Hand-over after the visit to a feed mill

The mill stacks sacks from six bagging lines by hand. It wants one bought six-axis arm to serve them all, so it needs a floor rail track that carries the arm along the lines. Other plants have asked for the same: plan on 40 tracks a year, at a middling price.

- **Arm:** 350 kg payload, 2.65 m reach, 1,540 kg; we buy it whole. Up to 2,000 kg stands on its seat.
- **Its foot:** 670 mm square, 35 thick. Eight M20 bolts at ±312/±190 and ±190/±312 from its axis; two 16 mm pin holes at ±312 across the track.
- **Its emergency stop, at the seat:** 120 kN m tipping, 58 kN down, 44 kN across the track, 34 kN m about its axis.
- **Seat height:** 700 to 900 mm above the floor.
- **Travel:** at least 16 m between the limit switches, at 1.1 m/s, stopping within ±0.5 mm. If the control fails at full speed, the track must still stop the arm at its ends.
- **Bay:** 22.5 m by 2 m for everything but the arm. Nothing carried in may be longer than 6 m or heavier than 2 t.
- **Floor:** reinforced concrete, 300 mm thick, up to 15 mm out of level.
- **Supply:** 380 V three-phase; the cabinet has room for a 4 kW travel drive. Cabinets stand beside the middle of the bay. The arm brings three 20 mm cables, a 16 mm one and an earth lead.
- **Duty:** 200,000 picks a year for ten years, in feed dust.
- **Upkeep:** one fitter on site. Greasing must not be a daily job, and a replacement arm must come back to the same place.

We are a steel fabricator with a machine shop. Our gantry mill covers 2 m of a workpiece in one set-up, and we can't grind gears.

## Design

**What the arm does to the floor**

The weight is the small load. In an emergency stop the arm tips with 120 kN m, and its 44 kN sideways acts about half a metre above the rails, which adds 23. On rails 820 apart that is 143 / 0.82 = 174 kN, and with half of the 58 kN down about 205 kN presses on one rail while the other is pulled up. So the carriage must be held down as well as carried. Flanged wheels would need a second set underneath; profile rails hold in every direction and keep dust out with wipers. I take size 45 roller rails.

Four blocks at the corners would each see up to 120 × 1.03 = 124 kN from the tipping alone. Eight blocks, four a side at 200 pitch, bring that to 120 × 0.81 = 97 kN. With the weight, the sideways load's lever and the plate's own give, I estimate 154 kN on a corner block, still to be tested, against 305 kN static. Side load there is 44 / 8 + 34 × 0.3 / 0.4 = 31 kN. I don't leave that to screws: rails and blocks lie in milled grooves.

**A bed that comes through the door in pieces**

The carriage plate is 1,160 long. Each end needs 170 for a buffer and about 340 from the switch's trip point to the hard stop, so 16 m of travel needs at least 18.2 m of bed. Under the 6 m limit that means four sections. Racks come in metre lengths, so I make each section 5 m and the bed 20 m.

Each section has two 200 x 150 x 10 box beams in S355, seven cross members, a 5 mm deck and a flange at each end. Feet stand 750 apart. If the whole 205 kN stood midway between two feet, the beam would bear 205 × 0.75 / 4 = 38 kN m, or about 105 MPa. Feet at twice the pitch would double that and load each foot more.

The feet stand outside the beams, where a spanner reaches them. An M24 jack screw pushes on a floor plate and nuts on two M16 studs pull against it. I estimate 95 kN on the worst jack, which is 95,000 / 353 = 269 MPa in an 8.8 screw. The 25 mm holes round the 16 mm studs give 4.5 mm of float each way, and the height adjusts by 10 up or down. The price of outside feet is bending in the beam's side wall, which is why that wall is 10 thick.

Sections are welded, relieved of stress, then milled. The gantry covers 2 m, so the rail seats are three bars a side, each under 1.7 m, faced from 30 to 26 and grooved 6 deep. Rail joints lie 2 and 3 m from the splices, and a rack bridges every splice, so no running joint falls on a bed joint.

**Moving 2.7 tonnes with 4 kW**

A belt over this length is too soft. Even with 100 mm² of steel cord and both strands pulling, it would give 9,500 × 9,000 / (2 × 100 × 210,000) = 2 mm at mid-travel under the drive's peak force. A rack is as stiff at one end as at the other. I buy module 4 helical racks, hardened and ground, and make the pinion: 20 teeth, 266.7 mm a turn, in case-hardened 16MnCr5.

The 4 kW servo gives 15.3 N m at 2,500 rpm and 45 N m peak. Through a 10:1 planetary reducer the carriage runs at 2,500 / 10 × 0.2667 = 66.7 m a minute, or 1.11 m/s. Force is 15.3 × 10 × 0.9 / 0.0424 = 3.2 kN rated and 9.5 kN peak. Arm, payload, carriage and riser come to about 2.7 t, so the rated force gives 1.2 m/s² before friction and the rotor's inertia. Peak torque at the pinion is 405 N m against the reducer's 450.

When the arm stops hard along the track, the motor's 25 N m brake slips at 25 × 10 / 0.9 / 0.0424 = 6.5 kN and the carriage gives way. With the rotor's inertia I count 540 N m on the gearing, against 1,350 allowed. The teeth then push the reducer's shaft sideways with 540 / 0.0424 × 1.07 = 13.6 kN, and along its axis with 4.5, while its output bearings are rated for 12.5, so these stops are a weak spot to be tested. A crash into the buffers pushes harder still: 9.5 kN from the drive and 0.3 / 0.075 = 4 from the rotor make 13.5 × 1.07 = 14.4 kN sideways on average, and more at the peak. Before release the reducer must give way to one whose output bearings carry the sideways and the axial force at once in either case; a larger frame may need a bigger pocket in the carriage. A rail clamp would hold the carriage still, but it would send the full force into the bed, so I leave it out.

The reducer sits on a slotted plate sunk into the carriage. A jack screw pushes it into mesh and four M12 clamp it. Sinking the plate by 20 keeps the pinion's middle 34.5 from the shaft's shoulder.

**Carriage, riser and the arm's place**

The carriage is one S355 plate, 40 thick. The riser is a 580 square box of 15 plate; its section modulus of 6,200 cm³ keeps even its corners under 35 MPa in an emergency stop. Its 380 walls put the seat at 809. Riser and arm each stand on one round and one diamond pin, so that small errors in hole distance don't jam them. A datum bar screwed down against the arm's foot guides the next arm onto its pins.

**Stopping at the ends**

Roller lever switches trip about 260 before the carriage touches the buffers. At peak force it stops in 1.11² × 2,700 / (2 × 9,500) = 0.18 m, plus some 50 mm of reaction. On the brake alone it needs more than 0.25 m and may end in the buffers. They must take ½ × 2,700 × 1.11² + 9,500 × 0.075 = 2.4 kJ with the drive still pushing, plus about 0.3 kJ from the rotor. Two hydraulic buffers of 2 kJ at each end do that, pushing 26 kN each into a 25 mm end plate.

**Cables, dust and grease**

A cable chain for 20 mm cables at 150 bend radius needs a loop 360 high. Between deck and carriage plate there is 120, so the chain goes outside, in a stainless tray on arms from the right-hand beams. Its fixed end is near mid-track, which halves its length and puts the connector box beside the cabinets. Beyond that end the upper run glides on two bars in the tray.

Folded sheet covers close the rails, and the carriage plate reaches under them. They hang on brackets from outside and are no step. Someone will tread on them all the same, so before release sheet and brackets must be made strong enough to bear a person, for whom I count 1.5 kN. Midway between brackets 500 apart a 6 mm top would bear 1,500 × 500 / 4 / 762 = 246 MPa against 355, where the 2.5 mm sheet on brackets up to 1,000 apart sees over ten times as much and folds. Such covers' brackets, screws and fit to the bed are still to be worked out. A pump on the carriage feeds the eight blocks and a felt gear on the rack; it is filled through a hole in the drive's hood.

**Building and servicing it**

Anchor the floor plates, level and bolt the sections, then lay rails and racks. Push the blocks on from the far end, lower the carriage plate, and mesh the drive. Lubrication, riser, tow bracket and arm follow, then end plates, covers, trays, chain and hood. For service the hood lifts off over its cables, and covers come off by their M5 screws.

**Against the brief**

Five changes due before release are not in the model yet: it still has the reducer with bearings for 12.5 kN, the covers and brackets that don't bear a person, the cable chain of 72 links with its cables, only one gusset at each foot, and a rack open to dust. The mass stated there, 7.8 t, is too low as well: the pieces add up to about 8.9 t. Its welding notes also lack the stress relief.

- **Arm and load:** met by calculation for 2,000 kg standing on the seat, 20 kN against the 58 counted above. M20 threads at ±312/±190 and ±190/±312 and pins at ±312 fit the arm's foot. The emergency stop is not met yet: a stop along the track puts the reducer's output bearings at least 9% over their rating. The block and foot loads are estimates, to be tested.
- **Travel:** met, 17.8 m between the switches' trip points.
- **Speed and supply:** met, 1.11 m/s from a 4 kW, 380 V motor. All eight cables fit the chain, 115 in 172, but the arm's maker must confirm the 150 radius for the 20 mm ones, or the loop must grow.
- **Stopping within ±0.5 mm:** to be tested. Tooth play of 0.16, 5 arcmin in the reducer (0.06 at the pinion) and 0.04 in the spline (0.09 there) make ±0.16 before rack errors. The pinion's flanks stay as hardened, since we can't grind them.
- **End stops:** met by calculation, 4 kJ of buffers against 2.7 kJ. With the near end's buffers pressed home the cable chain has no slack left, and a crash could tear live cables. Before release it needs two more links, 280 mm, and cables to match. Whether the upper run keeps clear of the tray and slides well on its glide bars is to be tested, with either length.
- **Seat height:** met, 799 to 819 over the feet's adjustment.
- **Bay:** met, 20.07 m long and about 1.65 m wide with the cabinet plugs in.
- **Carrying in:** met. A section is 5 m and about 1.2 t (beams 510 kg, seats 250, deck 130, feet 110, the rest 200); the arm is the heaviest lift. The rails' 20 m cover strips and the 10 m cable chain come rolled up.
- **Floor:** 15 mm out of level is within the feet's 20. The anchors' hold in this concrete is to be tested.
- **Duty:** not yet met with enough margin, and to be tested. At the foot gussets' welds, swings from full reach on one side to full reach on the other exceed the fatigue limit, an estimated 87 MPa against 74. I expect the welds to bear about three million of them, against two million picks, but only if the sections are stress-relieved. That is too little margin for welds that keep the arm from tipping: before release a second gusset at each foot must bring the swings under 74, which is to be worked out. The life of blocks, rack, pinion and reducer is not shown: it must be calculated from the mill's travel per pick.
- **Dust and greasing:** covers, wipers and pump are there; the time between fillings is to be tested. The rack lies open between the covers and still needs a guard against dust. Feed dust can also explode: the mill must name the bay's zone, and all electrics be rated for it.
- **Replacement arm:** located by pins; its return to taught points is to be tested.
- **One fitter:** not shown. The hood weighs about 20 kg and must rise half a metre to clear the motor; a way to lift it alone has to be found.
- **Price:** not costed; bought units and our hours must be priced for 40 a year.

design.py (build123d, millimetres) builds the pieces and their assembly, and ends with product, the parts list, where each made piece names the folder of its shop programs. Its other words: bodies: what moves as one, the first standing still; joins: how the copies of a body hold; joints: a tree, each at 0 in the pose drawn; stops: copies that meet at the end of a range; loops: pins that close a linkage; couples: gears, screws, belts and cables; followers: pushed along until they touch; cables: drawn only; order: each copy with the way it comes from, and how far; show: about six seconds of the product at work; stands: false if it is held, hung or bolted down; mounted: what a wall, door or bench holds; carries: the load of its use; yearly: how many are made in a year; spec: the ratings, loads, sizes and flows of such a product; drives: what moves each axis; tools: tool points with their payload; unit: two parts of one bought reducer or screw; tolerances: datums, sizes and fits that matter, by piece. Part 1 of 4:

FILE: design.py
"""Floor rail track: a 20 m rack-driven seventh axis that carries a bought six-axis arm on a riser."""

import math

from build123d import *


# The structure is sized for the arm's emergency stop: 120 kN m tipping, 58 kN down, 44 kN across and 34 kN m about its axis.
# Along the track the motor's brake slips at 6.5 kN and lets the carriage give way; with the rotor's inertia the gearing then bears 540 N m.

# ---------------------------------------------------------------- bed: four welded sections
SECTIONS, SECTION_L = 4, 5000
BED_L, BED_W, BED_Z = SECTIONS * SECTION_L, 1000, 60
SIDES = (1, -1)
PLATE_T, END_T = 20, 25  # flanges and floor plates; end plates, which take 26 kN from each buffer
SPLICE_STOCK = 25  # the flanges are faced to PLATE_T on the welded section, square to its seats and to its length
PRESS = 0.03  # holes that grip a dowel are reamed so much under size
BEAM_W, BEAM_H, BEAM_WALL, BEAM_X = 150, 200, 10, 415  # the wall bears the tips of the feet's gussets
BEAM_L, BEAM_TOP = SECTION_L - 2 * PLATE_T, BED_Z + BEAM_H
BEAM_IN, BEAM_OUT = BEAM_X - BEAM_W / 2, BEAM_X + BEAM_W / 2
DECK_T, DECK_TOP, DECK_L = 5, 215, BEAM_L / 2
CROSS, CROSS_WALL = 100, 5  # cross members under the deck, one at each pair of feet
VENT_D = 6  # vents of closed tubes
EAR_OUT, EAR_BOLT_X, EAR_BOLT_ZS = 555, 530, (95, 160, 225)
TAB_X, TAB_W, TAB_BOLT_Z, TAB_BOLT_PITCH = 200, 170, 238, 55
EAR_BOLTS = [(s * EAR_BOLT_X, z) for s in SIDES for z in EAR_BOLT_ZS]
TAB_BOLTS = [(s * TAB_X + k * TAB_BOLT_PITCH, TAB_BOLT_Z) for s in SIDES for k in (-1, 0, 1)]
END_TOP, CORNER_R = 385, 6
BEAM_VENT_Y = 375  # in the underside, where it also drains
BREATHER_D, BREATHERS = 14, [(s * 180, 148) for s in SIDES]
CLEAR = {5: 5.5, 6: 6.6, 8: 9, 10: 11, 12: 13.5, 16: 17.5, 20: 22}  # ISO 273 clearance holes
PITCH = {5: 0.8, 6: 1, 8: 1.25, 10: 1.5, 12: 1.75, 16: 2, 20: 2.5, 24: 3}
TAP_DRILL = {5: 4.2, 6: 5, 8: 6.8, 10: 8.5, 12: 10.2, 16: 14, 20: 17.5, 24: 21}
WASHER = {5: (5.3, 10, 1), 6: (6.4, 12, 1.6), 12: (13, 24, 2.5), 16: (17, 30, 3)}  # ISO 7089
COUNTERBORE = {6: (11, 7), 8: (15, 9), 10: (18, 11), 12: (20, 13)}  # for ISO 4762 heads

# ---------------------------------------------------------------- levelling feet
FEET, FOOT_PITCH, JACK_X = 7, 750, 540
FOOT_YS = [(k - (FEET - 1) / 2) * FOOT_PITCH for k in range(FEET)]
FOOT_IN, FOOT_OUT, FOOT_W, FOOT_T, FOOT_R = JACK_X - BEAM_IN, 50, 160, 25, 15
GUSSET_T, GUSSET_Y, GUSSET_R = 12, 66, 30
GUSSET = [(0, 0), (90, 0), (90, 22), (55, 50), (40, 100), (0, 110)]
FLOOR_IN, FLOOR_OUT, FLOOR_L = 70, 110, 280
ANCHORS, ANCHOR_HOLE_D = [(50, s * 105) for s in SIDES], 20  # the 18 bit drills the concrete through the plate
# The jack bears up to 95 kN. Nuts on two studs pull against it, which locks it, and hold 68 kN of lift.
# The foot floats 4.5 each way on its studs, and 10 up or down, so that the bed is lined up after the plates are anchored.
JACK_D, JACK_L, TIES = 24, 100, [(25, s * 30) for s in SIDES]  # studs
TIE_L, TIE_DEPTH, TIE_HOLE_D, TIE_WASHER = 90, 18, 25, (17, 40, 6)  # DIN 7349 washer

# ---------------------------------------------------------------- guides: size 45 roller rail
RAIL_X, RAIL_W, RAIL_H, RAIL_PITCH, RAIL_SCREWS, RAIL_GRIP = 410, 45, 38, 52.5, 95, 21
RAIL_HOLE_YS = [(k - (RAIL_SCREWS - 1) / 2) * RAIL_PITCH for k in range(RAIL_SCREWS)]
STRIP_W, STRIP_T = 34, 0.3  # closes the screws' holes under the wipers
# Rails and blocks lie in milled grooves, whose walls set them straight and take the 31 kN of side load at a corner block.
SEAT_W, SEAT_BAR, SEAT_T, SEAT_FLOOR, GROOVE_PLAY = 110, 30, 26, 20, 0.1  # wide enough to bear beside the beam's webs
RAIL_Z = BEAM_TOP + SEAT_FLOOR
# The rails bridge the splices by 2 and 3 m, the left and the right one in turn; one rail a side is cut at that place for the two ends
RAIL_CUT = -9.5 * RAIL_PITCH
SEAT_HOLE_YS = sorted((y - RAIL_CUT) % SECTION_L - SECTION_L / 2 for y in RAIL_HOLE_YS)
# Seats are welded on in lengths that the gantry mills in one set-up, where a longer mill would take one bar
SEAT_SPAN, SEAT_SHORT = 32 * RAIL_PITCH, 5  # seats end short of each other and of the flanges' faces, rails and rack short of the end plates
SEAT_L, MID_SEAT_L, SEAT_Y = SEAT_SPAN - 2 * SEAT_SHORT, SECTION_L - 2 * (SEAT_SPAN + SEAT_SHORT), (SECTION_L - SEAT_SPAN) / 2
BLOCK_W, BLOCK_L, BLOCK_BODY_L, BLOCK_H, BLOCK_HOLES, BLOCK_PITCH, BLOCK_SUNK = 120, 190, 141, 60, (100, 80), 200, 5
BLOCK_PORT = (-42, -81, 30)  # in the inner side of an end cap
BLOCKS = [(s * RAIL_X, (k - 1.5) * BLOCK_PITCH) for s in SIDES for k in range(4)]  # under the riser; a corner block takes 154 kN

# ---------------------------------------------------------------- rack and pinion, teeth
MODULE, PRESSURE_ANGLE, BACKLASH, ROOT_R, ROOT_LAND, RACK_ROOT_R = 4, 20, 0.16, 2, 1.7, 1
# Catalogue racks, 0.4 under length: each is pushed against the seat's shoulder and pitched to the last with a companion rack.
# Its eight screws then hold 29 kN by friction, against 12.7 kN in an emergency stop.
RACK_L, RACK_TEETH, RACK_SHORT, RACK_H, RACK_BACK, RACK_CHAMFER = 1000, 75, 0.4, 39, 35, 2
TOOTH_PITCH = RACK_L / RACK_TEETH
HELIX = math.degrees(math.acos(math.pi * MODULE / TOOTH_PITCH))
PITCH_LINE_X, RACK_HOLE_X, RACK_HOLE_D, RACK_HOLE_PITCH = -58, 23, 10, 125
RACK_HOLE_YS = [(k - 3.5) * RACK_HOLE_PITCH for k in range(8)]
RACK_BEAM_W, RACK_BEAM_H, RACK_BEAM_WALL, RACK_BEAM_X = 80, 60, 6, -20
RACK_SEAT_W, RACK_SEAT_BAR, RACK_SEAT_FLOOR, RACK_SEAT_L = 60, 25, 16, RACK_L - 2 * SEAT_SHORT  # each lies under a joint of the racks
RACK_BEAM_TOP = DECK_TOP + RACK_BEAM_H
RACK_Z = RACK_BEAM_TOP + RACK_SEAT_FLOOR
RACK_MID_Z = RACK_Z + RACK_H / 2
RACK_SEAT_HOLE_X, RACK_SHOULDER_X = (PITCH_LINE_X + x - RACK_BEAM_X for x in (RACK_HOLE_X, RACK_BACK))
PINION_TEETH, PINION_W, FELT_TEETH, FELT_W = 20, 45, 17, 38
PINION_R, FELT_R = (teeth * TOOTH_PITCH / (2 * math.pi) for teeth in (PINION_TEETH, FELT_TEETH))
# Spline DIN 5480 40 x 2 x 18: at 540 N m its flanks bear 32 MPa. They are drawn straight
SHAFT_D, SHAFT_L, SPLINE_MODULE, SPLINE_TEETH, SPLINE_ANGLE, SPLINE_FOOT, SPLINE_R, SPLINE_PLAY = 40, 55, 2, 18, 30, 4.2, 0.5, 0.04
BORE_D, LEAD_IN = SHAFT_D - 2 * SPLINE_MODULE, 1
HUB_D, HUB_L, RUN_OUT_D, RUN_OUT_L, RETAINER_D, RETAINER_T = 60, 12, 41, 10, 54, 8

# ---------------------------------------------------------------- covers: they keep dust off the rails, and are no step
SHEET_T, SHEET_R, SEAM = 2, 2, 0.5
COVER_T, COVER_R, COVER_TOP, COVER_W, COVER_LIP, SKIRT_H = 2.5, 4, 400, 127, 13, 200
COVER_PROFILE = [(COVER_T / 2 - COVER_W, -COVER_LIP), (COVER_T / 2 - COVER_W, -COVER_T / 2), (-COVER_T / 2, -COVER_T / 2), (-COVER_T / 2, -SKIRT_H)]
COVER_SCREW_XS, SKIRT_SCREW_Z = (-110, -35), -186
COVER_PITCH, MID_COVER_YS = 1000, (-1000, 0, 1000)  # seams
BRACKET_YS = (-2380, *[(k - 1.5) * COVER_PITCH for k in range(4)], 2380)
BRACKET_T, BRACKET_R, BRACKET_W, BRACKET_ARM, BRACKET_DROP, BRACKET_HOLE_Y, BRACKET_BOLT_Z = 8, 10, 60, 122, 196, 15, -166
BRACKET_MID = -COVER_T - BRACKET_T / 2
BRACKET_PROFILE = [(-BRACKET_ARM, BRACKET_MID), (BRACKET_MID, BRACKET_MID), (BRACKET_MID, -BRACKET_DROP)]
BRACKET_BOLT_YS = [y + s * BRACKET_HOLE_Y for y in BRACKET_YS for s in SIDES]
BEAM_TAP_Z, COUNTERSINK_D = COVER_TOP + BRACKET_BOLT_Z - BED_Z - BEAM_H / 2, 18  # for ISO 10642 M8
MID_COVER_END, END_COVER_START, END_COVER_END = COVER_PITCH / 2 - SEAM, BRACKET_YS[4] + SEAM, SECTION_L / 2 - SEAM
MID_COVER_SCREW_YS = [s * (COVER_PITCH / 2 - BRACKET_HOLE_Y) for s in SIDES]
END_COVER_SCREW_YS = [y + BRACKET_HOLE_Y for y in BRACKET_YS[4:]]
COVER_SCREW_YS = [y + dy for y in MID_COVER_YS for dy in MID_COVER_SCREW_YS] + [s * y for s in SIDES for y in END_COVER_SCREW_YS]
EAR_NOTCH_L, EAR_NOTCH_H = PLATE_T + 2, BEAM_TOP + 2 - (COVER_TOP - SKIRT_H)

# ---------------------------------------------------------------- carriage; its y counts from the riser's axis
CARRIAGE_Y = 18250
CARRIAGE_W, CARRIAGE_FRONT, CARRIAGE_REAR, CARRIAGE_T, CARRIAGE_STOCK = 960, -400, 760, 40, 50
CARRIAGE_Z = RAIL_Z + BLOCK_H - BLOCK_SUNK
CARRIAGE_TOP = CARRIAGE_Z + CARRIAGE_T
BLOCK_SCREWS = [(x + i * BLOCK_HOLES[0] / 2, y + j * BLOCK_HOLES[1] / 2) for x, y in BLOCKS for i in SIDES for j in SIDES]
RISER_W, RISER_WALL, RISER_WALL_H, RIB_L, RIB_T = 580, 15, 380, 120, 12  # walls and ribs
FLANGE_W, FLANGE_L, FLANGE_T, FLANGE_STOCK, MANHOLE_D = 720, 740, 27, 30, 280
RISER_FOOT_W, RISER_BOLT_X = 695, 324  # narrower than the top, so that the blocks' inner screws come out beside it
RISER_TOP = CARRIAGE_TOP + 2 * FLANGE_T + RISER_WALL_H
RISER_BOLTS = [(s * RISER_BOLT_X, y) for s in SIDES for y in (-320, -110, 110, 320)] + [(x, s * 335) for s in SIDES for x in (-220, 0, 220)]
RISER_DOWEL_D, RISER_DOWEL_L, DOWEL_DEPTH, RISER_DOWELS = 16, 32, 17, [(s * RISER_BOLT_X, 0) for s in SIDES]
# Riser and arm each stand on one round dowel and one diamond pin, which takes up 0.2 either way in the distance of their holes
DIAMOND_D, DIAMOND_LAND, DIAMOND_W, DOWEL_POSITION = 15.9, 3, 12, 0.1
ARM_BOLTS = [(i * a, j * b) for a, b in ((312, 190), (190, 312)) for i in SIDES for j in SIDES]
ARM_DOWELS, ARM_FOOT, ARM_FOOT_T = [(s * 312, 0) for s in SIDES], 670, 35
DATUM_L, DATUM_W, DATUM_H, DATUM_SCREW_XS = 280, 28, 18, (-100, 100)
DATUM_Y = -(ARM_FOOT + DATUM_W) / 2

# ---------------------------------------------------------------- drive, under its hood
DRIVE_X, DRIVE_Y, FELT_X, FELT_Y = PITCH_LINE_X - PINION_R, 550, PITCH_LINE_X - FELT_R, 690
RATIO, PILOT_D, PILOT_L, REDUCER_H, DRIVE_HOLE_D, MESH_TRAVEL = 10, 130, 28, 225, 156, 10
PILOT_BORE = PILOT_D + 0.1
REDUCER_BOLTS = [(i * 82.5 / math.sqrt(2), j * 82.5 / math.sqrt(2)) for i in SIDES for j in SIDES]
MOTOR_BOLTS = [(i * 100 / math.sqrt(2), j * 100 / math.sqrt(2)) for i in SIDES for j in SIDES]
MOTOR_SQ, MOTOR_PILOT_D, MOTOR_SHAFT_D, MOTOR_FLANGE_T, MOTOR_L = 180, 114.3, 35, 20, 270  # 180 frame servo flange
MOUNT_L, MOUNT_W, MOUNT_T, MOUNT_R, MOUNT_SLOT = 250, 220, 20, 10, 6
MOUNT_BOLTS = [(i * 103, j * 90) for i in SIDES for j in SIDES]
PLANET_ORBIT, CLAMP_AT, CLAMP_HOLE_D = 33.3, (-8, 25, 199), 15
# The reducer's plate lies in a pocket of the carriage, which keeps the middle of the pinion within 35 of the shaft's shoulder.
POCKET_XS, POCKET_W, POCKET_R = (-292, 30), MOUNT_W + 2, 8
REDUCER_Z, POCKET_Z = CARRIAGE_TOP, CARRIAGE_TOP - MOUNT_T
SHOULDER_Z = REDUCER_Z - PILOT_L - 2
PINION_Z = SHOULDER_Z - HUB_L - PINION_W
ADJUSTER_W, ADJUSTER_L, ADJUSTER_H, ADJUSTER_SCREW_YS = 20, 80, 25, (-26, 26)
ADJUSTER_X = DRIVE_X - MOUNT_L / 2 - MESH_TRAVEL - ADJUSTER_W / 2
ANGLE, ANGLE_T, ANGLE_L, ANGLE_HOLES = 30, 3, 150, [(18, s * 55) for s in SIDES]
GUARD_X, GUARD_Y, GUARD_L, GUARD_FLOOR, GUARD_H, GUARD_GAP = -185, 615, 250, 119, 65, 5
GUARD_PROFILE = [(SHEET_T / 2, GUARD_H), (SHEET_T / 2, SHEET_T / 2), (GUARD_FLOOR, SHEET_T / 2)]
GUARD_TONGUE = [(GUARD_FLOOR + x, z) for x, z in ((0, 9), (7, 14), (7, 18), (0, 18))]
HOOD_W, HOOD_D, HOOD_H, HOOD_Y, HOOD_GAP, HOOD_FOOT_Y = 600, 325, 580, 425, 10, 620
HOOD_X = (HOOD_W - SHEET_T) / 2
HOOD_PROFILE = [(-HOOD_X, SHEET_T), (-HOOD_X, HOOD_D - SHEET_T / 2), (HOOD_X, HOOD_D - SHEET_T / 2), (HOOD_X, SHEET_T)]
LID_PROFILE = [(SHEET_T / 2, 0), (SHEET_T / 2, HOOD_H + SHEET_T / 2), (HOOD_D, HOOD_H + SHEET_T / 2)]
LOUVRE_L, LOUVRE_W, LOUVRES = 150, 8, [(x, z + 20 * k) for x in (-180, 0, 180) for z in (60, 440) for k in range(5)]
WINDOW_Y, WINDOW_W, WINDOW_H, WINDOW_R = 68, 100, 270, 12  # open below, so that the hood lifts off its cables
TRIM_T, TRIM_LIP, TRIM_FROM = 2, 5, 30
HANDLE_PITCH, HANDLE_H, HANDLE_D, HANDLES = 120, 45, 14, [(s * 180, HOOD_D / 2) for s in SIDES]
HANDLE_SCREWS = [(x, y + s * HANDLE_PITCH / 2) for x, y in HANDLES for s in SIDES]
EARTH_AT, EARTH_GLAND, LUG_T, LUG_L = (50, 575), (30, 35), 1, 22
JUNCTION, JUNCTION_AT, BOX_VENT_D = (170, 100, 100), (180, 490), 4  # a membrane closes the vent
JUNCTION_FEET = [(s * 97, 0) for s in SIDES]
JUNCTION_SOCKETS = [(23, 45, -25), (12, 45, 10), (23, -45, -25), (12, -45, 25)]
PUMP_AT, PUMP_FEET, PUMP_SOCKET = (200, 625), [(s * 68, 0) for s in SIDES], (-55, 0, 60)
FILLER_Z, FILLER_HOLE_D = 40, 28  # the pump is filled through the hood's back
DISTRIBUTOR_AT, DISTRIBUTOR_FEET, LINE_D, LINE_PITCH = (40, 724), [(s * 20, 0) for s in SIDES], 4, 10
LINE_YS = [(k - 1.5) * LINE_PITCH for k in range(4)]
LINE_X, LINE_HOLE_D, LINE_DROP, LINE_STACK = 344, 6, 21, 6  # the lines drop through the plate inside the covers' edges, and run one above the other under it
LINE_HOLES = [(s * LINE_X, DISTRIBUTOR_AT[1] + y) for s in SIDES for y in LINE_YS]
BANJO_H, BANJO_OUTLET = 16, (0, 16, 6)

# ---------------------------------------------------------------- stops and switches
# 2,700 kg and the rotor at 1.1 m/s, with the drive pushing at its peak, bring 2.7 kJ to the two buffers of one end, and 3.1 kJ at a tenth over speed.
BUFFER_X, BUFFER_Z, BUFFER_L, BUFFER_D, BUFFER_STROKE = 430, 350, 170, 60, 75  # bodies
ROD_D, BUTTON_D, BUTTON_T, PISTON_D, PISTON_L, PISTON_Z = 16, 35, 10, 24, 15, 110
BUFFERS = [(s * BUFFER_X, BUFFER_Z) for s in SIDES]
CAP_D, CAP_T, CAP_THREAD, CAP_L, CAP_NECK_D, CAP_NECK_L, CAP_SOCKET_AF, CAP_SOCKET_L = 50, 8, 20, 47, 16.4, 6, 10, 6
# The travel ends with the buffers pressed home. The limit switches trip 260 before the carriage touches them; from full speed it stops in 230.
TRAVEL = [BUFFER_L - CARRIAGE_FRONT - CARRIAGE_Y, BED_L - BUFFER_L - CARRIAGE_REAR - CARRIAGE_Y]
CAM_X, CAM_L, CAM_W, CAM_H, CAM_RAMP, CAM_LAND, CAM_OVERHANG = 315, 600, 40, 35, 48, 7, 60
CAM_HOLES = [(-12, s * 200) for s in SIDES]  # beside the rollers' path
CAM_YS = (CARRIAGE_FRONT - CAM_OVERHANG + CAM_L / 2, CARRIAGE_REAR + CAM_OVERHANG - CAM_L / 2)
SWITCH_X, SWITCH_Z, SWITCH_YS, SWITCH_SCREW_YS = 272, 259, (500, 690), (25, 60)
LEVER_L, LEVER_LEAN, ROLLER_D, ROLLER_X = 60, 15, 18, 325  # a cam turns the lever by 43 degrees
STAND_T, STAND_R, STAND_L, STAND_W, STAND_H, STAND_SLOT_X, STAND_SLOT_L, STAND_SLOT_YS = 4, 4, 150, 45, 72, -30, 22, (-45, 45)
STAND_PROFILE = [(-STAND_W, STAND_T / 2), (-STAND_T / 2, STAND_T / 2), (-STAND_T / 2, STAND_H)]
STAND_HOLES, STAND_LIFT = [(s * y, SWITCH_Z - DECK_TOP) for s in SIDES for y in SWITCH_SCREW_YS], 8  # upright slots set the switch's height
DECK_MID_Y = PLATE_T + DECK_L / 2
FAR_DECK_TAPS = [(SWITCH_X + STAND_SLOT_X, y + dy - DECK_MID_Y) for y in SWITCH_YS for dy in STAND_SLOT_YS]
DECK_TAPS = FAR_DECK_TAPS[:2]
DECK_HOLE_D, DECK_HOLE_X, DECK_HOLE_YS = 32, 300, [y + 150 for y in SWITCH_YS]

# ---------------------------------------------------------------- cable chain and its tray
CHAIN_X, CHAIN_W, CHAIN_H, CHAIN_R, LINK_PITCH, CHEEK_T, CHAIN_BAR_T = 780, 200, 60, 150, 140, 14, 8
LINKS, CHAIN_PIN_D, CHAIN_FIXED_Y, CHAIN_MOVING_Y, CHAIN_FALL, CHAIN_RISE = 72, 22, 10350, 280, 1800, 2000
CHAIN_BAR_W, CHAIN_BAR_YS, LINK_FOLD, LINK_BACK_FOLD = 24, (43, LINK_PITCH - 43), 57, 8
CHAIN_SCREW_XS, CHAIN_SCREW_IN = (-50, 50), LINK_PITCH / 2
TRAY_Z, TRAY_H, TRAY_LIP, TRAY_ARM_PITCH, TRAY_Y, TRAYS, FEED_TRAY = 180, 150, 14, 1500, 625, 12, 6  # seams
CHAIN_PLAY = 4
TRAY_W = CHAIN_W + CHAIN_PLAY + 2 * SHEET_T
TRAY_L = TRAY_ARM_PITCH - 2 * SEAM
TRAY_HALF = [((TRAY_W - SHEET_T) / 2, SHEET_T / 2), ((TRAY_W - SHEET_T) / 2, TRAY_H - SHEET_T / 2), (TRAY_W / 2 - SHEET_T + TRAY_LIP, TRAY_H - SHEET_T / 2)]
TRAY_PROFILE = [(-x, z) for x, z in TRAY_HALF[::-1]] + TRAY_HALF
TRAY_YS = [TRAY_Y + (k + 0.5) * TRAY_ARM_PITCH for k in range(TRAYS)]
TRAY_ARM_YS = [TRAY_Y + k * TRAY_ARM_PITCH for k in range(TRAYS + 1)]
TRAY_ARM_W, TRAY_ARM_T, TRAY_ARM_L, TRAY_GUSSET_L, TRAY_GUSSET_H, TRAY_GUSSET_LAND = 60, 8, CHAIN_X + TRAY_W / 2 - BEAM_OUT, 220, 85, 12
TRAY_SCREW_Y, EARTH_ARM = 18, 7
TRAY_EARTH = (120, -TRAY_SCREW_Y)
TRAY_SCREWS = [(x, s * (TRAY_ARM_PITCH / 2 - TRAY_SCREW_Y)) for x in CHAIN_SCREW_XS for s in SIDES]
TRAY_ARM_TAPS = [(CHAIN_X - BEAM_OUT + x, s * TRAY_SCREW_Y) for x in CHAIN_SCREW_XS for s in SIDES]
GLIDE_W = 20  # bars that carry the upper run beyond the fixed end
GLIDE_X = (TRAY_W - GLIDE_W) / 2 - SHEET_T
RAMP_L, RAMP_H, RAMP_RUN, RAMP_RISE, RAMP_Y = 80, CHAIN_H - SHEET_R, 40, 6, CHAIN_FIXED_Y - 25  # they lead from the fixed end link onto the bars
RAMP_HOLES = [(y, RAMP_H / 2) for y in (20, 60)]
FEED_GLIDE_L = TRAY_YS[FEED_TRAY] + TRAY_L / 2 - RAMP_Y - RAMP_L
RAMP_SCREWS = [(RAMP_Y + y - TRAY_YS[FEED_TRAY], SHEET_T + SHEET_R + z) for y, z in RAMP_HOLES]
FEED_SLOT, FEED_SLOT_Y = (150, 160), CHAIN_FIXED_Y + 65
BASE_BOX, BASE_BOX_Y, BASE_BOX_SCREWS = (260, 280, 130), 10800, [(x, s * 110) for x in CHAIN_SCREW_XS for s in SIDES]
BASE_SOCKET_Z, SWITCH_SOCKET_YS, BASE_EARTH_X = -68, (-90, -50, -10), -118
BASE_POWER_XS, BASE_ROUND_SOCKETS = (-84, -38, 8), [(23, 55, -45), (23, 55, -95), (12, 100, -45), (23, 100, -95)]
FEED_HOLES = [(x, CHAIN_FIXED_Y - CHAIN_SCREW_IN - TRAY_YS[FEED_TRAY]) for x in CHAIN_SCREW_XS] + [(x, BASE_BOX_Y + y - TRAY_YS[FEED_TRAY]) for x, y in BASE_BOX_SCREWS]
# Diameter and place in the chain of the arm's earth, its three power cables and its signals, then servo power, 24 V and encoder.
LANES = [(5, -69), (20, -52), (20, -29), (20, -6), (16, 16), (14, 35), (10, 51), (10, 66)]
PLUG_L, SOCKET_L, SOCKET_PITCH = 55, 12, 1
POWER_W, POWER_L, POWER_FLANGE_T, POWER_PLUG_L, POWER_INSERT = 43, 100, 15, 85, (34, 64)  # rectangular plug, size 10B
POWER_SCREWS = [(0, s * 43) for s in SIDES]
TOW_TUBE, TOW_WALL, TOW_X, TOW_Y, TOW_TOP = 50, 4, 335, 460, 595
TOW_FOOT, TOW_FOOT_T, TOW_BOLT_YS = (64, 150), 12, (-56, 56)
TOW_POST_L, TOW_ARM_L = TOW_TOP - CARRIAGE_TOP - TOW_FOOT_T, CHAIN_X + TRAY_W / 2 - TOW_X + TOW_TUBE / 2
SHELF_T, SHELF_IN, SHELF_FRONT, SHELF_STEP, SHELF_REAR = 6, 400, 170, 345, 545
SHELF_TAPS = [(CHAIN_X + x, CHAIN_MOVING_Y - CHAIN_SCREW_IN) for x in CHAIN_SCREW_XS]
TIE_SLOTS = [(x, y) for x in (450, 580) for y in (SHELF_STEP + 10, 482, SHELF_REAR - 10)]
CHAIN_LOW_Z, CHAIN_HIGH_Z = TRAY_Z + SHEET_T + CHAIN_H / 2, TOW_TOP + SHELF_T + CHAIN_H / 2

# ---------------------------------------------------------------- the arm, a bought unit; it faces -y
SHOULDER_Y, SHOULDER_UP, LOWER_ARM_L, ELBOW_UP, FOREARM_L, HAND_L = -330, 820, 1050, 200, 1250, 270
LEAN, WRIST_BEND = 68, 90
CRANK_L, CRANK_RISE, LINK_X, CRANK_X, LEVER_T = 450, 20, (26, 95.9), (96, 148), 22
CRANK_PIN = (CRANK_L * math.cos(math.radians(CRANK_RISE)), CRANK_L * math.sin(math.radians(CRANK_RISE)))
CHEEK_IN, CHEEK_OUT, CHEEK_R, DISC_OUT, DISC_R, MOTOR_SEAT_X, TURRET_Z, SADDLE_Z = 185, 268, 222, 148, 205, 345, 290, 520
BALANCER_X, BALANCER_D, BALANCER_PIN_UP, TRUNNION_UP, BALANCER_BELOW, BALANCER_ABOVE = 325, 215, 205, 800, 505, 330
BALANCER_RUN = (TRUNNION_UP * math.sin(math.radians(LEAN)), TRUNNION_UP * math.cos(math.radians(LEAN)) - BALANCER_PIN_UP)
BALANCER_LEAN = math.degrees(math.atan2(*BALANCER_RUN))
ARM_MOTOR, ARM_MOTOR_L, WRIST_MOTOR, WRIST_MOTOR_L = 150, 215, 110, 180
FORK_IN, NECK_Y, TAIL_Y, WRIST_FORK_IN, HAND_FLANGE_T = 120, -330, 230, 75, 35
ARM_SCREWS = [(r * math.cos(math.radians(a)), r * math.sin(math.radians(a))) for r, angles in ((190, range(10, 360, 20)), (135, range(15, 360, 30))) for a in angles if abs(a - 90) > 5]
ARM_SOCKET_X, ARM_SOCKET_Y, ARM_POWER_ZS, ARM_SIGNAL_Z, ARM_EARTH = 130, 368, (78, 123, 168), 206, (90, 368, 230)
SCOOP_R, SCOOP_AT = 115, (-7, -206, 552)  # hollow in the lower arm's front
CLAMP_BAR_T, CLAMP_BAR_Z, CLAMP_YS = 10, 500, (-340, -20)
BATTERY_AT, BATTERY_X = (160, 480), 374
# Sections of the castings: place along the link, its two sides in x, its depth, its corner radius.
LOWER_ARM_ROWS = [(0, -112, 65, 340, 25), (150, -114, 66, 350, 25), (300, -125, 74, 335, 30), (450, -145, 130, 305, 40), (600, -160, 180, 280, 45), (750, -175, 186, 265, 45), (900, -185, 186, 258, 40), (1050, -186, 186, 256, 35)]
FOREARM_ROWS = [(0, -128, 128, 256, 122), (150, -116, 116, 232, 110), (300, -104, 104, 208, 98), (450, -102, 102, 196, 88), (600, -118, 118, 184, 62), (760, -134, 134, 176, 40), (920, -136, 136, 174, 32)]

UP = (Align.CENTER, Align.CENTER, Align.MIN)
DOWN = (Align.CENTER, Align.CENTER, Align.MAX)
UPRIGHT, FLIPPED = Rot(90, 0, 0), Rot(180, 0, 0)
FACING_X, FACING_BACK = Rot(0, 90, 0), Rot(-90, 0, 0)


# ================================================================ sketches and small solids
def tube_section(w, h, wall):
    with BuildSketch() as section:
        RectangleRounded(w, h, 2 * wall)
        RectangleRounded(w - 2 * wall, h - 2 * wall, wall, mode=Mode.SUBTRACT)
    return section.sketch


def bent_section(points, thickness, radius):
    """A sheet's section along its middle line, with the inside bend radius."""
    with BuildSketch() as section:
        with BuildLine():
            FilletPolyline(*points, radius=radius + thickness / 2)
        trace(line_width=thickness)
    return section.sketch


def outline(points, radius=0):
    with BuildSketch() as shape:
        with BuildLine():
            Polyline(*points, close=True)
        make_face()
        if radius:
            fillet(shape.vertices(), radius)
    return shape.sketch


def discs(places, d):
    with BuildSketch() as shape:
        with Locations(*places):
            Circle(d / 2)
    return shape.sketch


def turned(points):
    """A solid of revolution about z from its (radius, z) corners."""
    with BuildPart() as part:
        with BuildSketch(Plane.XZ):
            add(outline(points))
        revolve(axis=Axis.Z)
    return part.part


def ring(inside_d, outside_d, z0, z1):
    return turned([(inside_d / 2, z0), (outside_d / 2, z0), (outside_d / 2, z1), (inside_d / 2, z1)])


def dowel_hole(d):
    """Reamed blind, from z = 0 down, with the point of the drill before it."""
    r, drill_r, floor = d / 2, (RISER_DOWEL_D - 0.5) / 2, -DOWEL_DEPTH - 1
    return turned([(0, 0), (r, 0), (r, floor), (drill_r, floor), (0, floor - 0.6 * drill_r)])


def blind_tap_depths(size):
    """The thread's depth and the drill's."""
    return 2 * size + 2, 2 * size + 2 + 3 * PITCH[size]


def tapped_hole(size):
    """Blind, from z = 0 down."""
    (tapped, drilled), core = blind_tap_depths(size), TAP_DRILL[size] / 2
    return turned([(0, 0), (size / 2, 0), (size / 2, -tapped), (core, -tapped), (core, -drilled), (0, -drilled - 0.6 * core)])


def pin_along_x(d, x0, x1, y=0, z=0):
    return Solid.make_cylinder(d / 2, abs(x1 - x0), Plane((min(x0, x1), y, z), z_dir=(1, 0, 0)))


def hexagon(across_flats):
    with BuildSketch() as shape:
        RegularPolygon(across_flats / 2, 6, major_radius=False)
    return shape.sketch


def helical_teeth(teeth, width, backlash):
    """A left-hand involute wheel about z, from 0 up; at half its width a tooth points along +x."""
    radius = teeth * TOOTH_PITCH / (2 * math.pi)
    pressure = math.atan(math.tan(math.radians(PRESSURE_ANGLE)) / math.cos(math.radians(HELIX)))
    base, root, tip = radius * math.cos(pressure), radius - 1.25 * MODULE, radius + MODULE
    twist = width * math.tan(math.radians(HELIX)) / radius

    def flank(r, tooth, side):
        roll = math.acos(min(base / r, 1))
        half = (TOOTH_PITCH / 2 - backlash) / (2 * radius) + math.tan(pressure) - pressure - math.tan(roll) + roll
        angle = twist / 2 + 2 * math.pi * tooth / teeth + side * half
        return r * math.cos(angle), r * math.sin(angle)

    def floor(gap, side):
        angle = twist / 2 + 2 * math.pi * (gap + 0.5) / teeth + side * ROOT_LAND / (2 * root)
        return root * math.cos(angle), root * math.sin(angle)

    radii = [base + (tip - base) * (k / 9) ** 1.3 for k in range(10)]
    with BuildSketch() as wheel:
        with BuildLine():
            for k in range(teeth):
                Spline(*[flank(r, k, -1) for r in radii])
                RadiusArc(flank(tip, k, -1), flank(tip, k, 1), -tip)
                Spline(*[flank(r, k, 1) for r in radii[::-1]])
                RadiusArc(flank(base, k, 1), floor(k, -1), ROOT_R)
                RadiusArc(floor(k, -1), floor(k, 1), -root)
                RadiusArc(floor(k, 1), flank(base, k + 1, -1), ROOT_R)
        make_face()
    return Solid.extrude_linear_with_rotation(wheel.face(), (0, 0, 0), (0, 0, width), -math.degrees(twist))


def casting(rows):
    """A smooth body along z through rounded sections."""
    with BuildPart() as part:
        for z, x0, x1, depth, corner in rows:
            with BuildSketch(Plane.XY.offset(z)):
                with Locations(((x0 + x1) / 2, 0)):
                    RectangleRounded(x1 - x0, depth, corner)
        loft()
    return part.part


# ================================================================ bed sections
def make_main_beam():
    with BuildPart() as beam:
        with BuildSketch(Plane.XZ):
            add(tube_section(BEAM_W, BEAM_H, BEAM_WALL))
        extrude(amount=BEAM_L / 2, both=True)
        with BuildSketch(Plane.YZ):
            add(discs([(y, BEAM_TAP_Z) for y in BRACKET_BOLT_YS], 8))
        extrude(amount=BEAM_W, mode=Mode.SUBTRACT)
        with Locations((0, BEAM_VENT_Y)):
            Cylinder(VENT_D / 2, BEAM_H, align=DOWN, mode=Mode.SUBTRACT)
    return beam.part


def open_tube(w, h, wall, length):
    with BuildPart() as tube:
        with BuildSketch(Plane.XZ):
            add(tube_section(w, h, wall))
        extrude(amount=length / 2, both=True)
    return tube.part


def vented_tube(w, h, wall, length):
    """A box section along y with a vent in the middle of its +x wall."""
    with BuildPart() as tube:
        add(open_tube(w, h, wall, length))
        add(pin_along_x(VENT_D, 0, w), mode=Mode.SUBTRACT)
    return tube.part


def make_cross_member():
    return vented_tube(CROSS, CROSS, CROSS_WALL, 2 * BEAM_IN)


def make_rack_beam():
    return vented_tube(RACK_BEAM_W, RACK_BEAM_H, RACK_BEAM_WALL, BEAM_L)


def make_section_flange():
    """Closes a section; ears outside and tabs above the deck bolt it to the next. Its top is the faced side."""
    with BuildPart() as flange:
        with BuildSketch() as face:
            with Locations((0, (BED_Z + DECK_TOP) / 2)):
                Rectangle(2 * EAR_OUT, DECK_TOP - BED_Z)
            for x, width, top in [(s * (BEAM_IN + EAR_OUT) / 2, EAR_OUT - BEAM_IN, BEAM_TOP) for s in SIDES] + [(s * TAB_X, TAB_W, BEAM_TOP) for s in SIDES] + [(0, RACK_BEAM_W - 2 * RACK_BEAM_X, RACK_BEAM_TOP)]:
                with Locations((x, (DECK_TOP + top) / 2)):
                    Rectangle(width, top - DECK_TOP)
            fillet(face.vertices(), CORNER_R)
            add(discs(EAR_BOLTS + TAB_BOLTS, CLEAR[16]), mode=Mode.SUBTRACT)
            add(discs(BREATHERS, BREATHER_D), mode=Mode.SUBTRACT)
        extrude(amount=PLATE_T)
    return flange.part


def make_deck():
    with BuildPart() as deck:
        Box(2 * BEAM_IN, DECK_L, DECK_T, align=UP)
    return deck.part


def switch_deck(taps, hole_y):
    """Carries switches; their cables drop through it."""
    with BuildPart() as deck:
        add(make_deck())
        with Locations(*taps):
            Hole(5 / 2)
        with Locations((DECK_HOLE_X, hole_y - DECK_MID_Y)):
            Hole(DECK_HOLE_D / 2)
    return deck.part


def make_end_deck():
    return switch_deck(DECK_TAPS, DECK_HOLE_YS[0])


def make_far_end_deck():
    return switch_deck(FAR_DECK_TAPS, DECK_HOLE_YS[1])


# The seats are milled and drilled on the welded section; where the drill runs on into the tube beneath, its hole isn't drawn
def seat_holes(middle, length):
    return [(0, y - middle) for y in SEAT_HOLE_YS if abs(y - middle) < length / 2]


def grooved_seat(middle, length):
    with BuildPart() as seat:
        with Locations((BEAM_X - RAIL_X, 0)):
            Box(SEAT_W, length, SEAT_T, align=UP)
        with Locations((0, 0, SEAT_FLOOR)):
            Box(RAIL_W + GROOVE_PLAY, length, SEAT_T, align=UP, mode=Mode.SUBTRACT)
        with BuildSketch():
            add(discs(seat_holes(middle, length), 12))
        extrude(amount=SEAT_FLOOR, mode=Mode.SUBTRACT)
    return seat.part


def make_rail_seat():
    return grooved_seat(SEAT_Y, SEAT_L)


def make_middle_rail_seat():
    """Two rails meet on it."""
    return grooved_seat(0, MID_SEAT_L)


def make_rack_seat():
    """The rack's back lies against the shoulder of its rebate."""
    with BuildPart() as seat:
        Box(RACK_SEAT_W, RACK_SEAT_L, RACK_SEAT_BAR, align=UP)
        with Locations((RACK_SHOULDER_X, 0, RACK_SEAT_FLOOR)):
            Box(RACK_SEAT_W, RACK_SEAT_L, RACK_SEAT_BAR, align=(Align.MAX, Align.CENTER, Align.MIN), mode=Mode.SUBTRACT)
        with BuildSketch():
            add(discs([(RACK_SEAT_HOLE_X, y) for y in RACK_HOLE_YS], 8))
        extrude(amount=RACK_SEAT_FLOOR, mode=Mode.SUBTRACT)
    return seat.part


def make_foot_plate():
    with BuildPart() as foot:
        with BuildSketch():
            with Locations(((FOOT_OUT - FOOT_IN) / 2, 0)):
                RectangleRounded(FOOT_IN + FOOT_OUT, FOOT_W, FOOT_R)
            Circle(JACK_D / 2, mode=Mode.SUBTRACT)
            add(discs(TIES, TIE_HOLE_D), mode=Mode.SUBTRACT)
        extrude(amount=FOOT_T)
    return foot.part


def make_foot_gusset():
    with BuildPart() as gusset:
        with BuildSketch() as face:
            add(outline(GUSSET))
            fillet([v for v in face.vertices() if min(v.X, v.Y) > 1], GUSSET_R)
        extrude(amount=GUSSET_T / 2, both=True)
    return gusset.part


def make_floor_plate():
    with BuildPart() as plate:
        with BuildSketch():
            with Locations(((FLOOR_OUT - FLOOR_IN) / 2, 0)):
                RectangleRounded(FLOOR_IN + FLOOR_OUT, FLOOR_L, FOOT_R)
            add(discs(TIES, 16), mode=Mode.SUBTRACT)
            add(discs(ANCHORS, ANCHOR_HOLE_D), mode=Mode.SUBTRACT)
        extrude(amount=PLATE_T)
    return plate.part


def make_end_plate():
    half = [(EAR_OUT, BED_Z), (EAR_OUT, BEAM_TOP), (BED_W / 2, BEAM_TOP), (BED_W / 2, END_TOP)]
    with BuildPart() as plate:
        with BuildSketch():
            add(outline(half + [(-x, z) for x, z in half[::-1]], CORNER_R))
            add(discs(EAR_BOLTS, CLEAR[16]), mode=Mode.SUBTRACT)
            add(discs(BUFFERS, CLEAR[CAP_THREAD]), mode=Mode.SUBTRACT)
        extrude(amount=END_T)
    return plate.part


def make_far_end_plate():
    with BuildPart() as plate:
        add(make_end_plate())
        with Locations(*BREATHERS):
            Hole(BREATHER_D / 2)
    return plate.part


def make_buffer_screw():
    r = CAP_THREAD / 2
    with BuildPart() as screw:
        add(turned([(0, -CAP_L), (r - 2, -CAP_L), (r, 2 - CAP_L), (r, -CAP_NECK_L), (CAP_NECK_D / 2, -CAP_NECK_L), (CAP_NECK_D / 2, 0), (CAP_D / 2, 0), (CAP_D / 2, CAP_T - LEAD_IN), (CAP_D / 2 - LEAD_IN, CAP_T), (0, CAP_T)]))
        with BuildSketch(Plane.XY.offset(CAP_T)):
            add(hexagon(CAP_SOCKET_AF))
        extrude(amount=-CAP_SOCKET_L, mode=Mode.SUBTRACT)
        chip_room = CAP_T - CAP_SOCKET_L - 2
        add(turned([(0, CAP_T), (CAP_SOCKET_AF / 2 - 0.05, CAP_T), (CAP_SOCKET_AF / 2 - 0.05, chip_room), (0, chip_room - 0.3 * CAP_SOCKET_AF)]), mode=Mode.SUBTRACT)
    return screw.part


# ================================================================ covers; their origin is the bed's upper outer edge
def make_cover_bracket():
    with BuildPart() as bracket:
        with BuildSketch(Plane.XZ):
            add(bent_section(BRACKET_PROFILE, BRACKET_T, BRACKET_R))
        extrude(amount=BRACKET_W / 2, both=True)
        with Locations(*[(x, s * BRACKET_HOLE_Y) for x in COVER_SCREW_XS for s in SIDES]):
            Hole(5 / 2)
        with Locations(Plane.YZ.offset(-COVER_T)):
            with Locations(*[(s * BRACKET_HOLE_Y, SKIRT_SCREW_Z) for s in SIDES]):
                Hole(5 / 2)
            with Locations(*[(s * BRACKET_HOLE_Y, BRACKET_BOLT_Z) for s in SIDES]):
                CounterSinkHole(CLEAR[8] / 2, COUNTERSINK_D / 2, counter_sink_angle=90)
    return bracket.part


def cover(y0, y1, screw_ys):
    with BuildPart() as sheet:
        with BuildSketch(Plane.XZ.offset(-y1)):
            add(bent_section(COVER_PROFILE, COVER_T, COVER_R))
        extrude(amount=y1 - y0)
        with Locations(*[(x, y) for x in COVER_SCREW_XS for y in screw_ys]):
            Hole(CLEAR[5] / 2)
        with Locations(Plane.YZ):
            with Locations(*[(y, SKIRT_SCREW_Z) for y in screw_ys]):
                Hole(CLEAR[5] / 2)
    return sheet.part


def make_middle_cover():
    return cover(-MID_COVER_END, MID_COVER_END, MID_COVER_SCREW_YS)


def make_right_end_cover():
    """Its skirt is notched for the ear of the section's flange."""
    with BuildPart() as sheet:
        add(cover(END_COVER_START, END_COVER_END, END_COVER_SCREW_YS))
        with Locations((0, END_COVER_END, -SKIRT_H)):
            Box(4 * COVER_T, 2 * EAR_NOTCH_L, 2 * EAR_NOTCH_H, mode=Mode.SUBTRACT)
    return sheet.part


def make_left_end_cover():
    with BuildPart() as sheet:
        add(mirror(make_right_end_cover(), Plane.XZ, mode=Mode.PRIVATE))
    return sheet.part


# ================================================================ chain tray
def make_tray_arm():
    with BuildPart() as arm:
        Box(TRAY_ARM_L, TRAY_ARM_W, TRAY_ARM_T, align=(Align.MIN, Align.CENTER, Align.MAX))
        with Locations(*TRAY_ARM_TAPS, TRAY_EARTH):
            Hole(6 / 2)
    return arm.part


def make_tray_gusset():
    with BuildPart() as gusset:
        with BuildSketch():
            add(outline([(0, 0), (0, -TRAY_GUSSET_H), (TRAY_GUSSET_LAND, -TRAY_GUSSET_H), (TRAY_GUSSET_L, -TRAY_GUSSET_LAND), (TRAY_GUSSET_L, 0)]))
        extrude(amount=TRAY_ARM_T / 2, both=True)
    return gusset.part


def make_tray():
    with BuildPart() as tray:
        with BuildSketch(Plane.XZ):
            add(bent_section(TRAY_PROFILE, SHEET_T, SHEET_R))
        extrude(amount=TRAY_L / 2, both=True)
        with Locations(*TRAY_SCREWS):
            Hole(CLEAR[6] / 2)
    return tray.part


def make_feed_tray():
    """Holds the chain's fixed end; the cables drop through its floor to the connector box."""
    with BuildPart() as tray:
        add(make_tray())
        with Locations(*FEED_HOLES):
            Hole(CLEAR[6] / 2)
        with BuildSketch():
            with Locations((0, FEED_SLOT_Y - TRAY_YS[FEED_TRAY])):
                RectangleRounded(*FEED_SLOT, WINDOW_R)
        extrude(amount=SHEET_T, mode=Mode.SUBTRACT)
        with Locations(Plane.YZ):
            with Locations(*RAMP_SCREWS):
                Hole(CLEAR[6] / 2)
    return tray.part


def make_glide_bar():
    return open_tube(GLIDE_W, CHAIN_H, SHEET_T, TRAY_L)


def make_short_glide_bar():
    return open_tube(GLIDE_W, CHAIN_H, SHEET_T, FEED_GLIDE_L)


def make_glide_ramp():
    """Screwed to the tray's wall; it closes the end of a glide bar and lifts the links onto it."""
    with BuildPart() as ramp:
        with BuildSketch():
            add(outline([(0, 0), (RAMP_L, 0), (RAMP_L, RAMP_H), (RAMP_RUN, RAMP_H), (0, RAMP_H - RAMP_RISE)]))
            add(discs(RAMP_HOLES, 6), mode=Mode.SUBTRACT)
        extrude(amount=GLIDE_W)
    return ramp.part


# ================================================================ carriage and riser
def shifted(points, by):
    return [(by[0] + x, by[1] + y) for x, y in points]


HOOD_SCREWS = [(s * (HOOD_W / 2 + x), HOOD_FOOT_Y + y) for s in SIDES for x, y in ANGLE_HOLES]
GUARD_SCREWS = [(GUARD_X - x, GUARD_Y + y) for x, y in ANGLE_HOLES]
CAM_SCREWS = [place for y in CAM_YS for place in shifted(CAM_HOLES, (CAM_X, y))]
UNIT_SCREWS = shifted(JUNCTION_FEET, JUNCTION_AT) + shifted(PUMP_FEET, PUMP_AT)
TOP_TAPS = HOOD_SCREWS + UNIT_SCREWS + shifted(DISTRIBUTOR_FEET, DISTRIBUTOR_AT) + [EARTH_AT]
UNDER_TAPS = GUARD_SCREWS + CAM_SCREWS
THROUGH_TAPS = {10: [(FELT_X, FELT_Y)], 12: [(TOW_X, TOW_Y + y) for y in TOW_BOLT_YS], 16: RISER_BOLTS}
POCKET_TAPS = {8: [(ADJUSTER_X, DRIVE_Y + y) for y in ADJUSTER_SCREW_YS], 12: shifted(MOUNT_BOLTS, (DRIVE_X, DRIVE_Y))}


def carriage_blank():
    with BuildSketch() as blank:
        with Locations((0, (CARRIAGE_FRONT + CARRIAGE_REAR) / 2)):
            RectangleRounded(CARRIAGE_W, CARRIAGE_REAR - CARRIAGE_FRONT, WINDOW_R)
        add(discs([(DRIVE_X, DRIVE_Y)], DRIVE_HOLE_D), mode=Mode.SUBTRACT)
    return blank.sketch


def make_carriage_plate():
    with BuildPart() as plate:
        extrude(carriage_blank(), CARRIAGE_T)
        with GridLocations(2 * RAIL_X, 0, 2, 1):
            Box(BLOCK_W + GROOVE_PLAY, 2 * CARRIAGE_REAR, BLOCK_SUNK, align=UP, mode=Mode.SUBTRACT)
        with BuildSketch(Plane.XY.offset(CARRIAGE_T)):
            with Locations((sum(POCKET_XS) / 2, DRIVE_Y)):
                RectangleRounded(POCKET_XS[1] - POCKET_XS[0], POCKET_W, POCKET_R)
        extrude(amount=-MOUNT_T, mode=Mode.SUBTRACT)
        with BuildSketch():
            add(discs(LINE_HOLES, LINE_HOLE_D))
            for size, places in [*THROUGH_TAPS.items(), *POCKET_TAPS.items()]:
                add(discs(places, size))
        extrude(amount=CARRIAGE_T, mode=Mode.SUBTRACT)
        with Locations(*[(x, y, CARRIAGE_T) for x, y in TOP_TAPS]):
            add(tapped_hole(6), mode=Mode.SUBTRACT)
        with Locations(*UNDER_TAPS):
            add(tapped_hole(6), rotation=(180, 0, 0), mode=Mode.SUBTRACT)
        with Locations(*[(x, y, CARRIAGE_T) for x, y in RISER_DOWELS]):
            add(dowel_hole(RISER_DOWEL_D - PRESS), mode=Mode.SUBTRACT)
        with Locations(*[(x, y, CARRIAGE_T) for x, y in BLOCK_SCREWS]):
            CounterBoreHole(CLEAR[12] / 2, COUNTERBORE[12][0] / 2, COUNTERBORE[12][1])
    return plate.part


def riser_flange(width, holes):
    with BuildPart() as flange:
        with BuildSketch():
            RectangleRounded(width, FLANGE_L, WINDOW_R)
            Circle(MANHOLE_D / 2, mode=Mode.SUBTRACT)
            for places, d in holes:
                add(discs(places, d), mode=Mode.SUBTRACT)
        extrude(amount=FLANGE_T)
    return flange.part


def make_riser_foot():
    with BuildPart() as foot:
        add(riser_flange(RISER_FOOT_W, [(RISER_BOLTS, CLEAR[16])]))
        with Locations(*RISER_DOWELS):
            add(dowel_hole(RISER_DOWEL_D), rotation=(180, 0, 0), mode=Mode.SUBTRACT)
    return foot.part

def make_riser_top():
    with BuildPart() as top:
        add(riser_flange(FLANGE_W, [(ARM_BOLTS, 20), ([(x, DATUM_Y) for x in DATUM_SCREW_XS], 10)]))
        with Locations(*[(x, y, FLANGE_T) for x, y in ARM_DOWELS]):
            add(dowel_hole(RISER_DOWEL_D - PRESS), mode=Mode.SUBTRACT)
    return top.part


def make_riser_wall():
    """Four alike, each butted against the next."""
    with BuildPart() as wall:
        Box(RISER_W - RISER_WALL, RISER_WALL_H, RISER_WALL, align=Align.MIN)
    return wall.part


def make_riser_rib():
    with BuildPart() as rib:
        with BuildSketch():
            add(outline([(0, 0), (RIB_L, 0), (RIB_L / 2, RISER_WALL_H / 3), (RIB_L / 2, 2 * RISER_WALL_H / 3), (RIB_L, RISER_WALL_H), (0, RISER_WALL_H)]))
        extrude(amount=RIB_T / 2, both=True)
    return rib.part


def make_datum_bar():
    """It is pushed against the arm's foot once that stands on its pins."""
    with BuildPart() as bar:
        Box(DATUM_L, DATUM_W, DATUM_H, align=UP)
        with Locations(*[(x, 0, DATUM_H) for x in DATUM_SCREW_XS]):
            CounterBoreHole(CLEAR[10] / 2, COUNTERBORE[10][0] / 2, COUNTERBORE[10][1])
    return bar.part


def make_cam():
    half = [(CAM_L / 2, 0), (CAM_L / 2, CAM_LAND), (CAM_L / 2 - CAM_RAMP, CAM_H)]
    with BuildPart() as cam:
        with BuildSketch(Plane.YZ):
            add(outline(half + [(-y, z) for y, z in half[::-1]]))
        extrude(amount=CAM_W / 2, both=True)
        with Locations(*[(x, y, CAM_H) for x, y in CAM_HOLES]):
            CounterBoreHole(CLEAR[6] / 2, COUNTERBORE[6][0] / 2, COUNTERBORE[6][1])
    return cam.part


def make_switch_stand():
    with BuildPart() as stand:
        with BuildSketch(Plane.XZ):
            add(bent_section(STAND_PROFILE, STAND_T, STAND_R))
        extrude(amount=STAND_L / 2, both=True)
        with BuildSketch():
            with Locations(*[(STAND_SLOT_X, y) for y in STAND_SLOT_YS]):
                SlotOverall(STAND_SLOT_L, CLEAR[5], rotation=90)
        extrude(amount=STAND_T, mode=Mode.SUBTRACT)
        with BuildSketch(Plane.YZ):
            with Locations(*STAND_HOLES):
                SlotCenterToCenter(STAND_LIFT, CLEAR[5], rotation=90)
        extrude(amount=-STAND_T, mode=Mode.SUBTRACT)
    return stand.part


# ================================================================ drive
def make_reducer_plate():
    """Slides across the carriage on its slots to set the mesh; the bore takes the reducer's pilot."""
    with BuildPart() as plate:
        with BuildSketch():
            RectangleRounded(MOUNT_L, MOUNT_W, MOUNT_R)
            Circle(PILOT_BORE / 2, mode=Mode.SUBTRACT)
            with Locations(*MOUNT_BOLTS):
                SlotCenterToCenter(MOUNT_SLOT, CLEAR[12], mode=Mode.SUBTRACT)
        extrude(amount=MOUNT_T)
        chamfer([e for e in plate.edges().filter_by(GeomType.CIRCLE).group_by(Axis.Z)[-1] if e.radius > PILOT_D / 4], LEAD_IN)
        with Locations(Plane.XY.reverse()):
            with Locations(*REDUCER_BOLTS):
                CounterBoreHole(CLEAR[12] / 2, COUNTERBORE[12][0] / 2, COUNTERBORE[12][1])
    return plate.part


def make_adjusting_block():
    with BuildPart() as block:
        Box(ADJUSTER_W, ADJUSTER_L, ADJUSTER_H, align=UP)
        with Locations(*[(0, y) for y in ADJUSTER_SCREW_YS]):
            Hole(CLEAR[8] / 2)
        add(pin_along_x(10, -ADJUSTER_W, ADJUSTER_W, 0, ADJUSTER_H / 2), mode=Mode.SUBTRACT)
    return block.part


def spline_section(hub):
    """The spline in the hub, or on the shaft, which is a tenth of a module smaller at tip and root."""
    under, slope = 0 if hub else SPLINE_MODULE / 10, math.tan(math.radians(SPLINE_ANGLE))
    flank = [(r, (SPLINE_FOOT - (0 if hub else SPLINE_PLAY)) / 2 - (r - BORE_D / 2) * slope) for r in (BORE_D / 2 - SPLINE_MODULE / 10 - under, SHAFT_D / 2 - under)]
    tooth = [(r, -w) for r, w in flank] + flank[::-1]
    return outline([Vector(corner).rotate(Axis.Z, 360 * k / SPLINE_TEETH) for k in range(SPLINE_TEETH) for corner in tooth], SPLINE_R)


def make_pinion():
    """Its hub is drawn up against the shoulder of the reducer's shaft."""
    r, run_out, top = BORE_D / 2, RUN_OUT_D / 2, PINION_W + HUB_L
    with BuildPart() as pinion:
        add(helical_teeth(PINION_TEETH, PINION_W, BACKLASH))
        add(turned([(0, PINION_W), (HUB_D / 2 + LEAD_IN, PINION_W), (HUB_D / 2, PINION_W + LEAD_IN), (HUB_D / 2, top - LEAD_IN), (HUB_D / 2 - LEAD_IN, top), (0, top)]))
        add(turned([(0, 0), (r + LEAD_IN, 0), (r, LEAD_IN), (r, top - RUN_OUT_L - run_out + r), (run_out, top - RUN_OUT_L), (run_out, top), (0, top)]), mode=Mode.SUBTRACT)
        extrude(spline_section(True), top, mode=Mode.SUBTRACT)
    return pinion.part


def make_retaining_washer():
    inside, outside = CLEAR[16] / 2, RETAINER_D / 2
    with BuildPart() as washer:
        add(turned([(inside, 0), (outside - LEAD_IN, 0), (outside, LEAD_IN), (outside, RETAINER_T), (inside, RETAINER_T)]))
    return washer.part


def make_angle_foot():
    with BuildPart() as foot:
        with BuildSketch(Plane.XZ):
            add(outline([(0, 0), (ANGLE, 0), (ANGLE, ANGLE_T), (ANGLE_T, ANGLE_T), (ANGLE_T, ANGLE), (0, ANGLE)]))
        extrude(amount=ANGLE_L / 2, both=True)
        with Locations(*ANGLE_HOLES):
            Hole(CLEAR[6] / 2)
    return foot.part


def make_pinion_guard():
    """Side and floor of the box round pinion and felt gear; the rack closes its open side."""
    with BuildPart() as guard:
        with BuildSketch(Plane.XZ):
            add(bent_section(GUARD_PROFILE, SHEET_T, SHEET_R))
        extrude(amount=GUARD_L / 2, both=True)
    return guard.part


def make_guard_end():
    """Its tongue reaches under the rack, so that no gap takes a finger."""
    with BuildPart() as end:
        with BuildSketch() as face:
            add(outline([(0, 0), (GUARD_FLOOR, 0), *GUARD_TONGUE, (GUARD_FLOOR, GUARD_H), (0, GUARD_H)]))
            fillet(face.vertices().sort_by_distance((0, 0, 0))[0], SHEET_R + SHEET_T)
            fillet(face.vertices().group_by(Axis.X)[-1], SHEET_R)
        extrude(amount=SHEET_T)
    return end.part


def make_hood():
    """Sides and back of the drive's hood, with vents and a window for the cables."""
    with BuildPart() as hood:
        with BuildSketch():
            add(bent_section(HOOD_PROFILE, SHEET_T, SHEET_R))
        extrude(amount=HOOD_H)
        with BuildSketch(Plane.XZ):
            with Locations(*LOUVRES):
                SlotOverall(LOUVRE_L, LOUVRE_W)
            add(discs([(PUMP_AT[0], FILLER_Z - HOOD_GAP)], FILLER_HOLE_D))
        extrude(amount=-HOOD_D, mode=Mode.SUBTRACT)
        with BuildSketch(Plane.YZ):
            with Locations((WINDOW_Y, 0)):
                RectangleRounded(WINDOW_W, 2 * WINDOW_H, WINDOW_R)
        extrude(amount=HOOD_W, mode=Mode.SUBTRACT)
    return hood.part
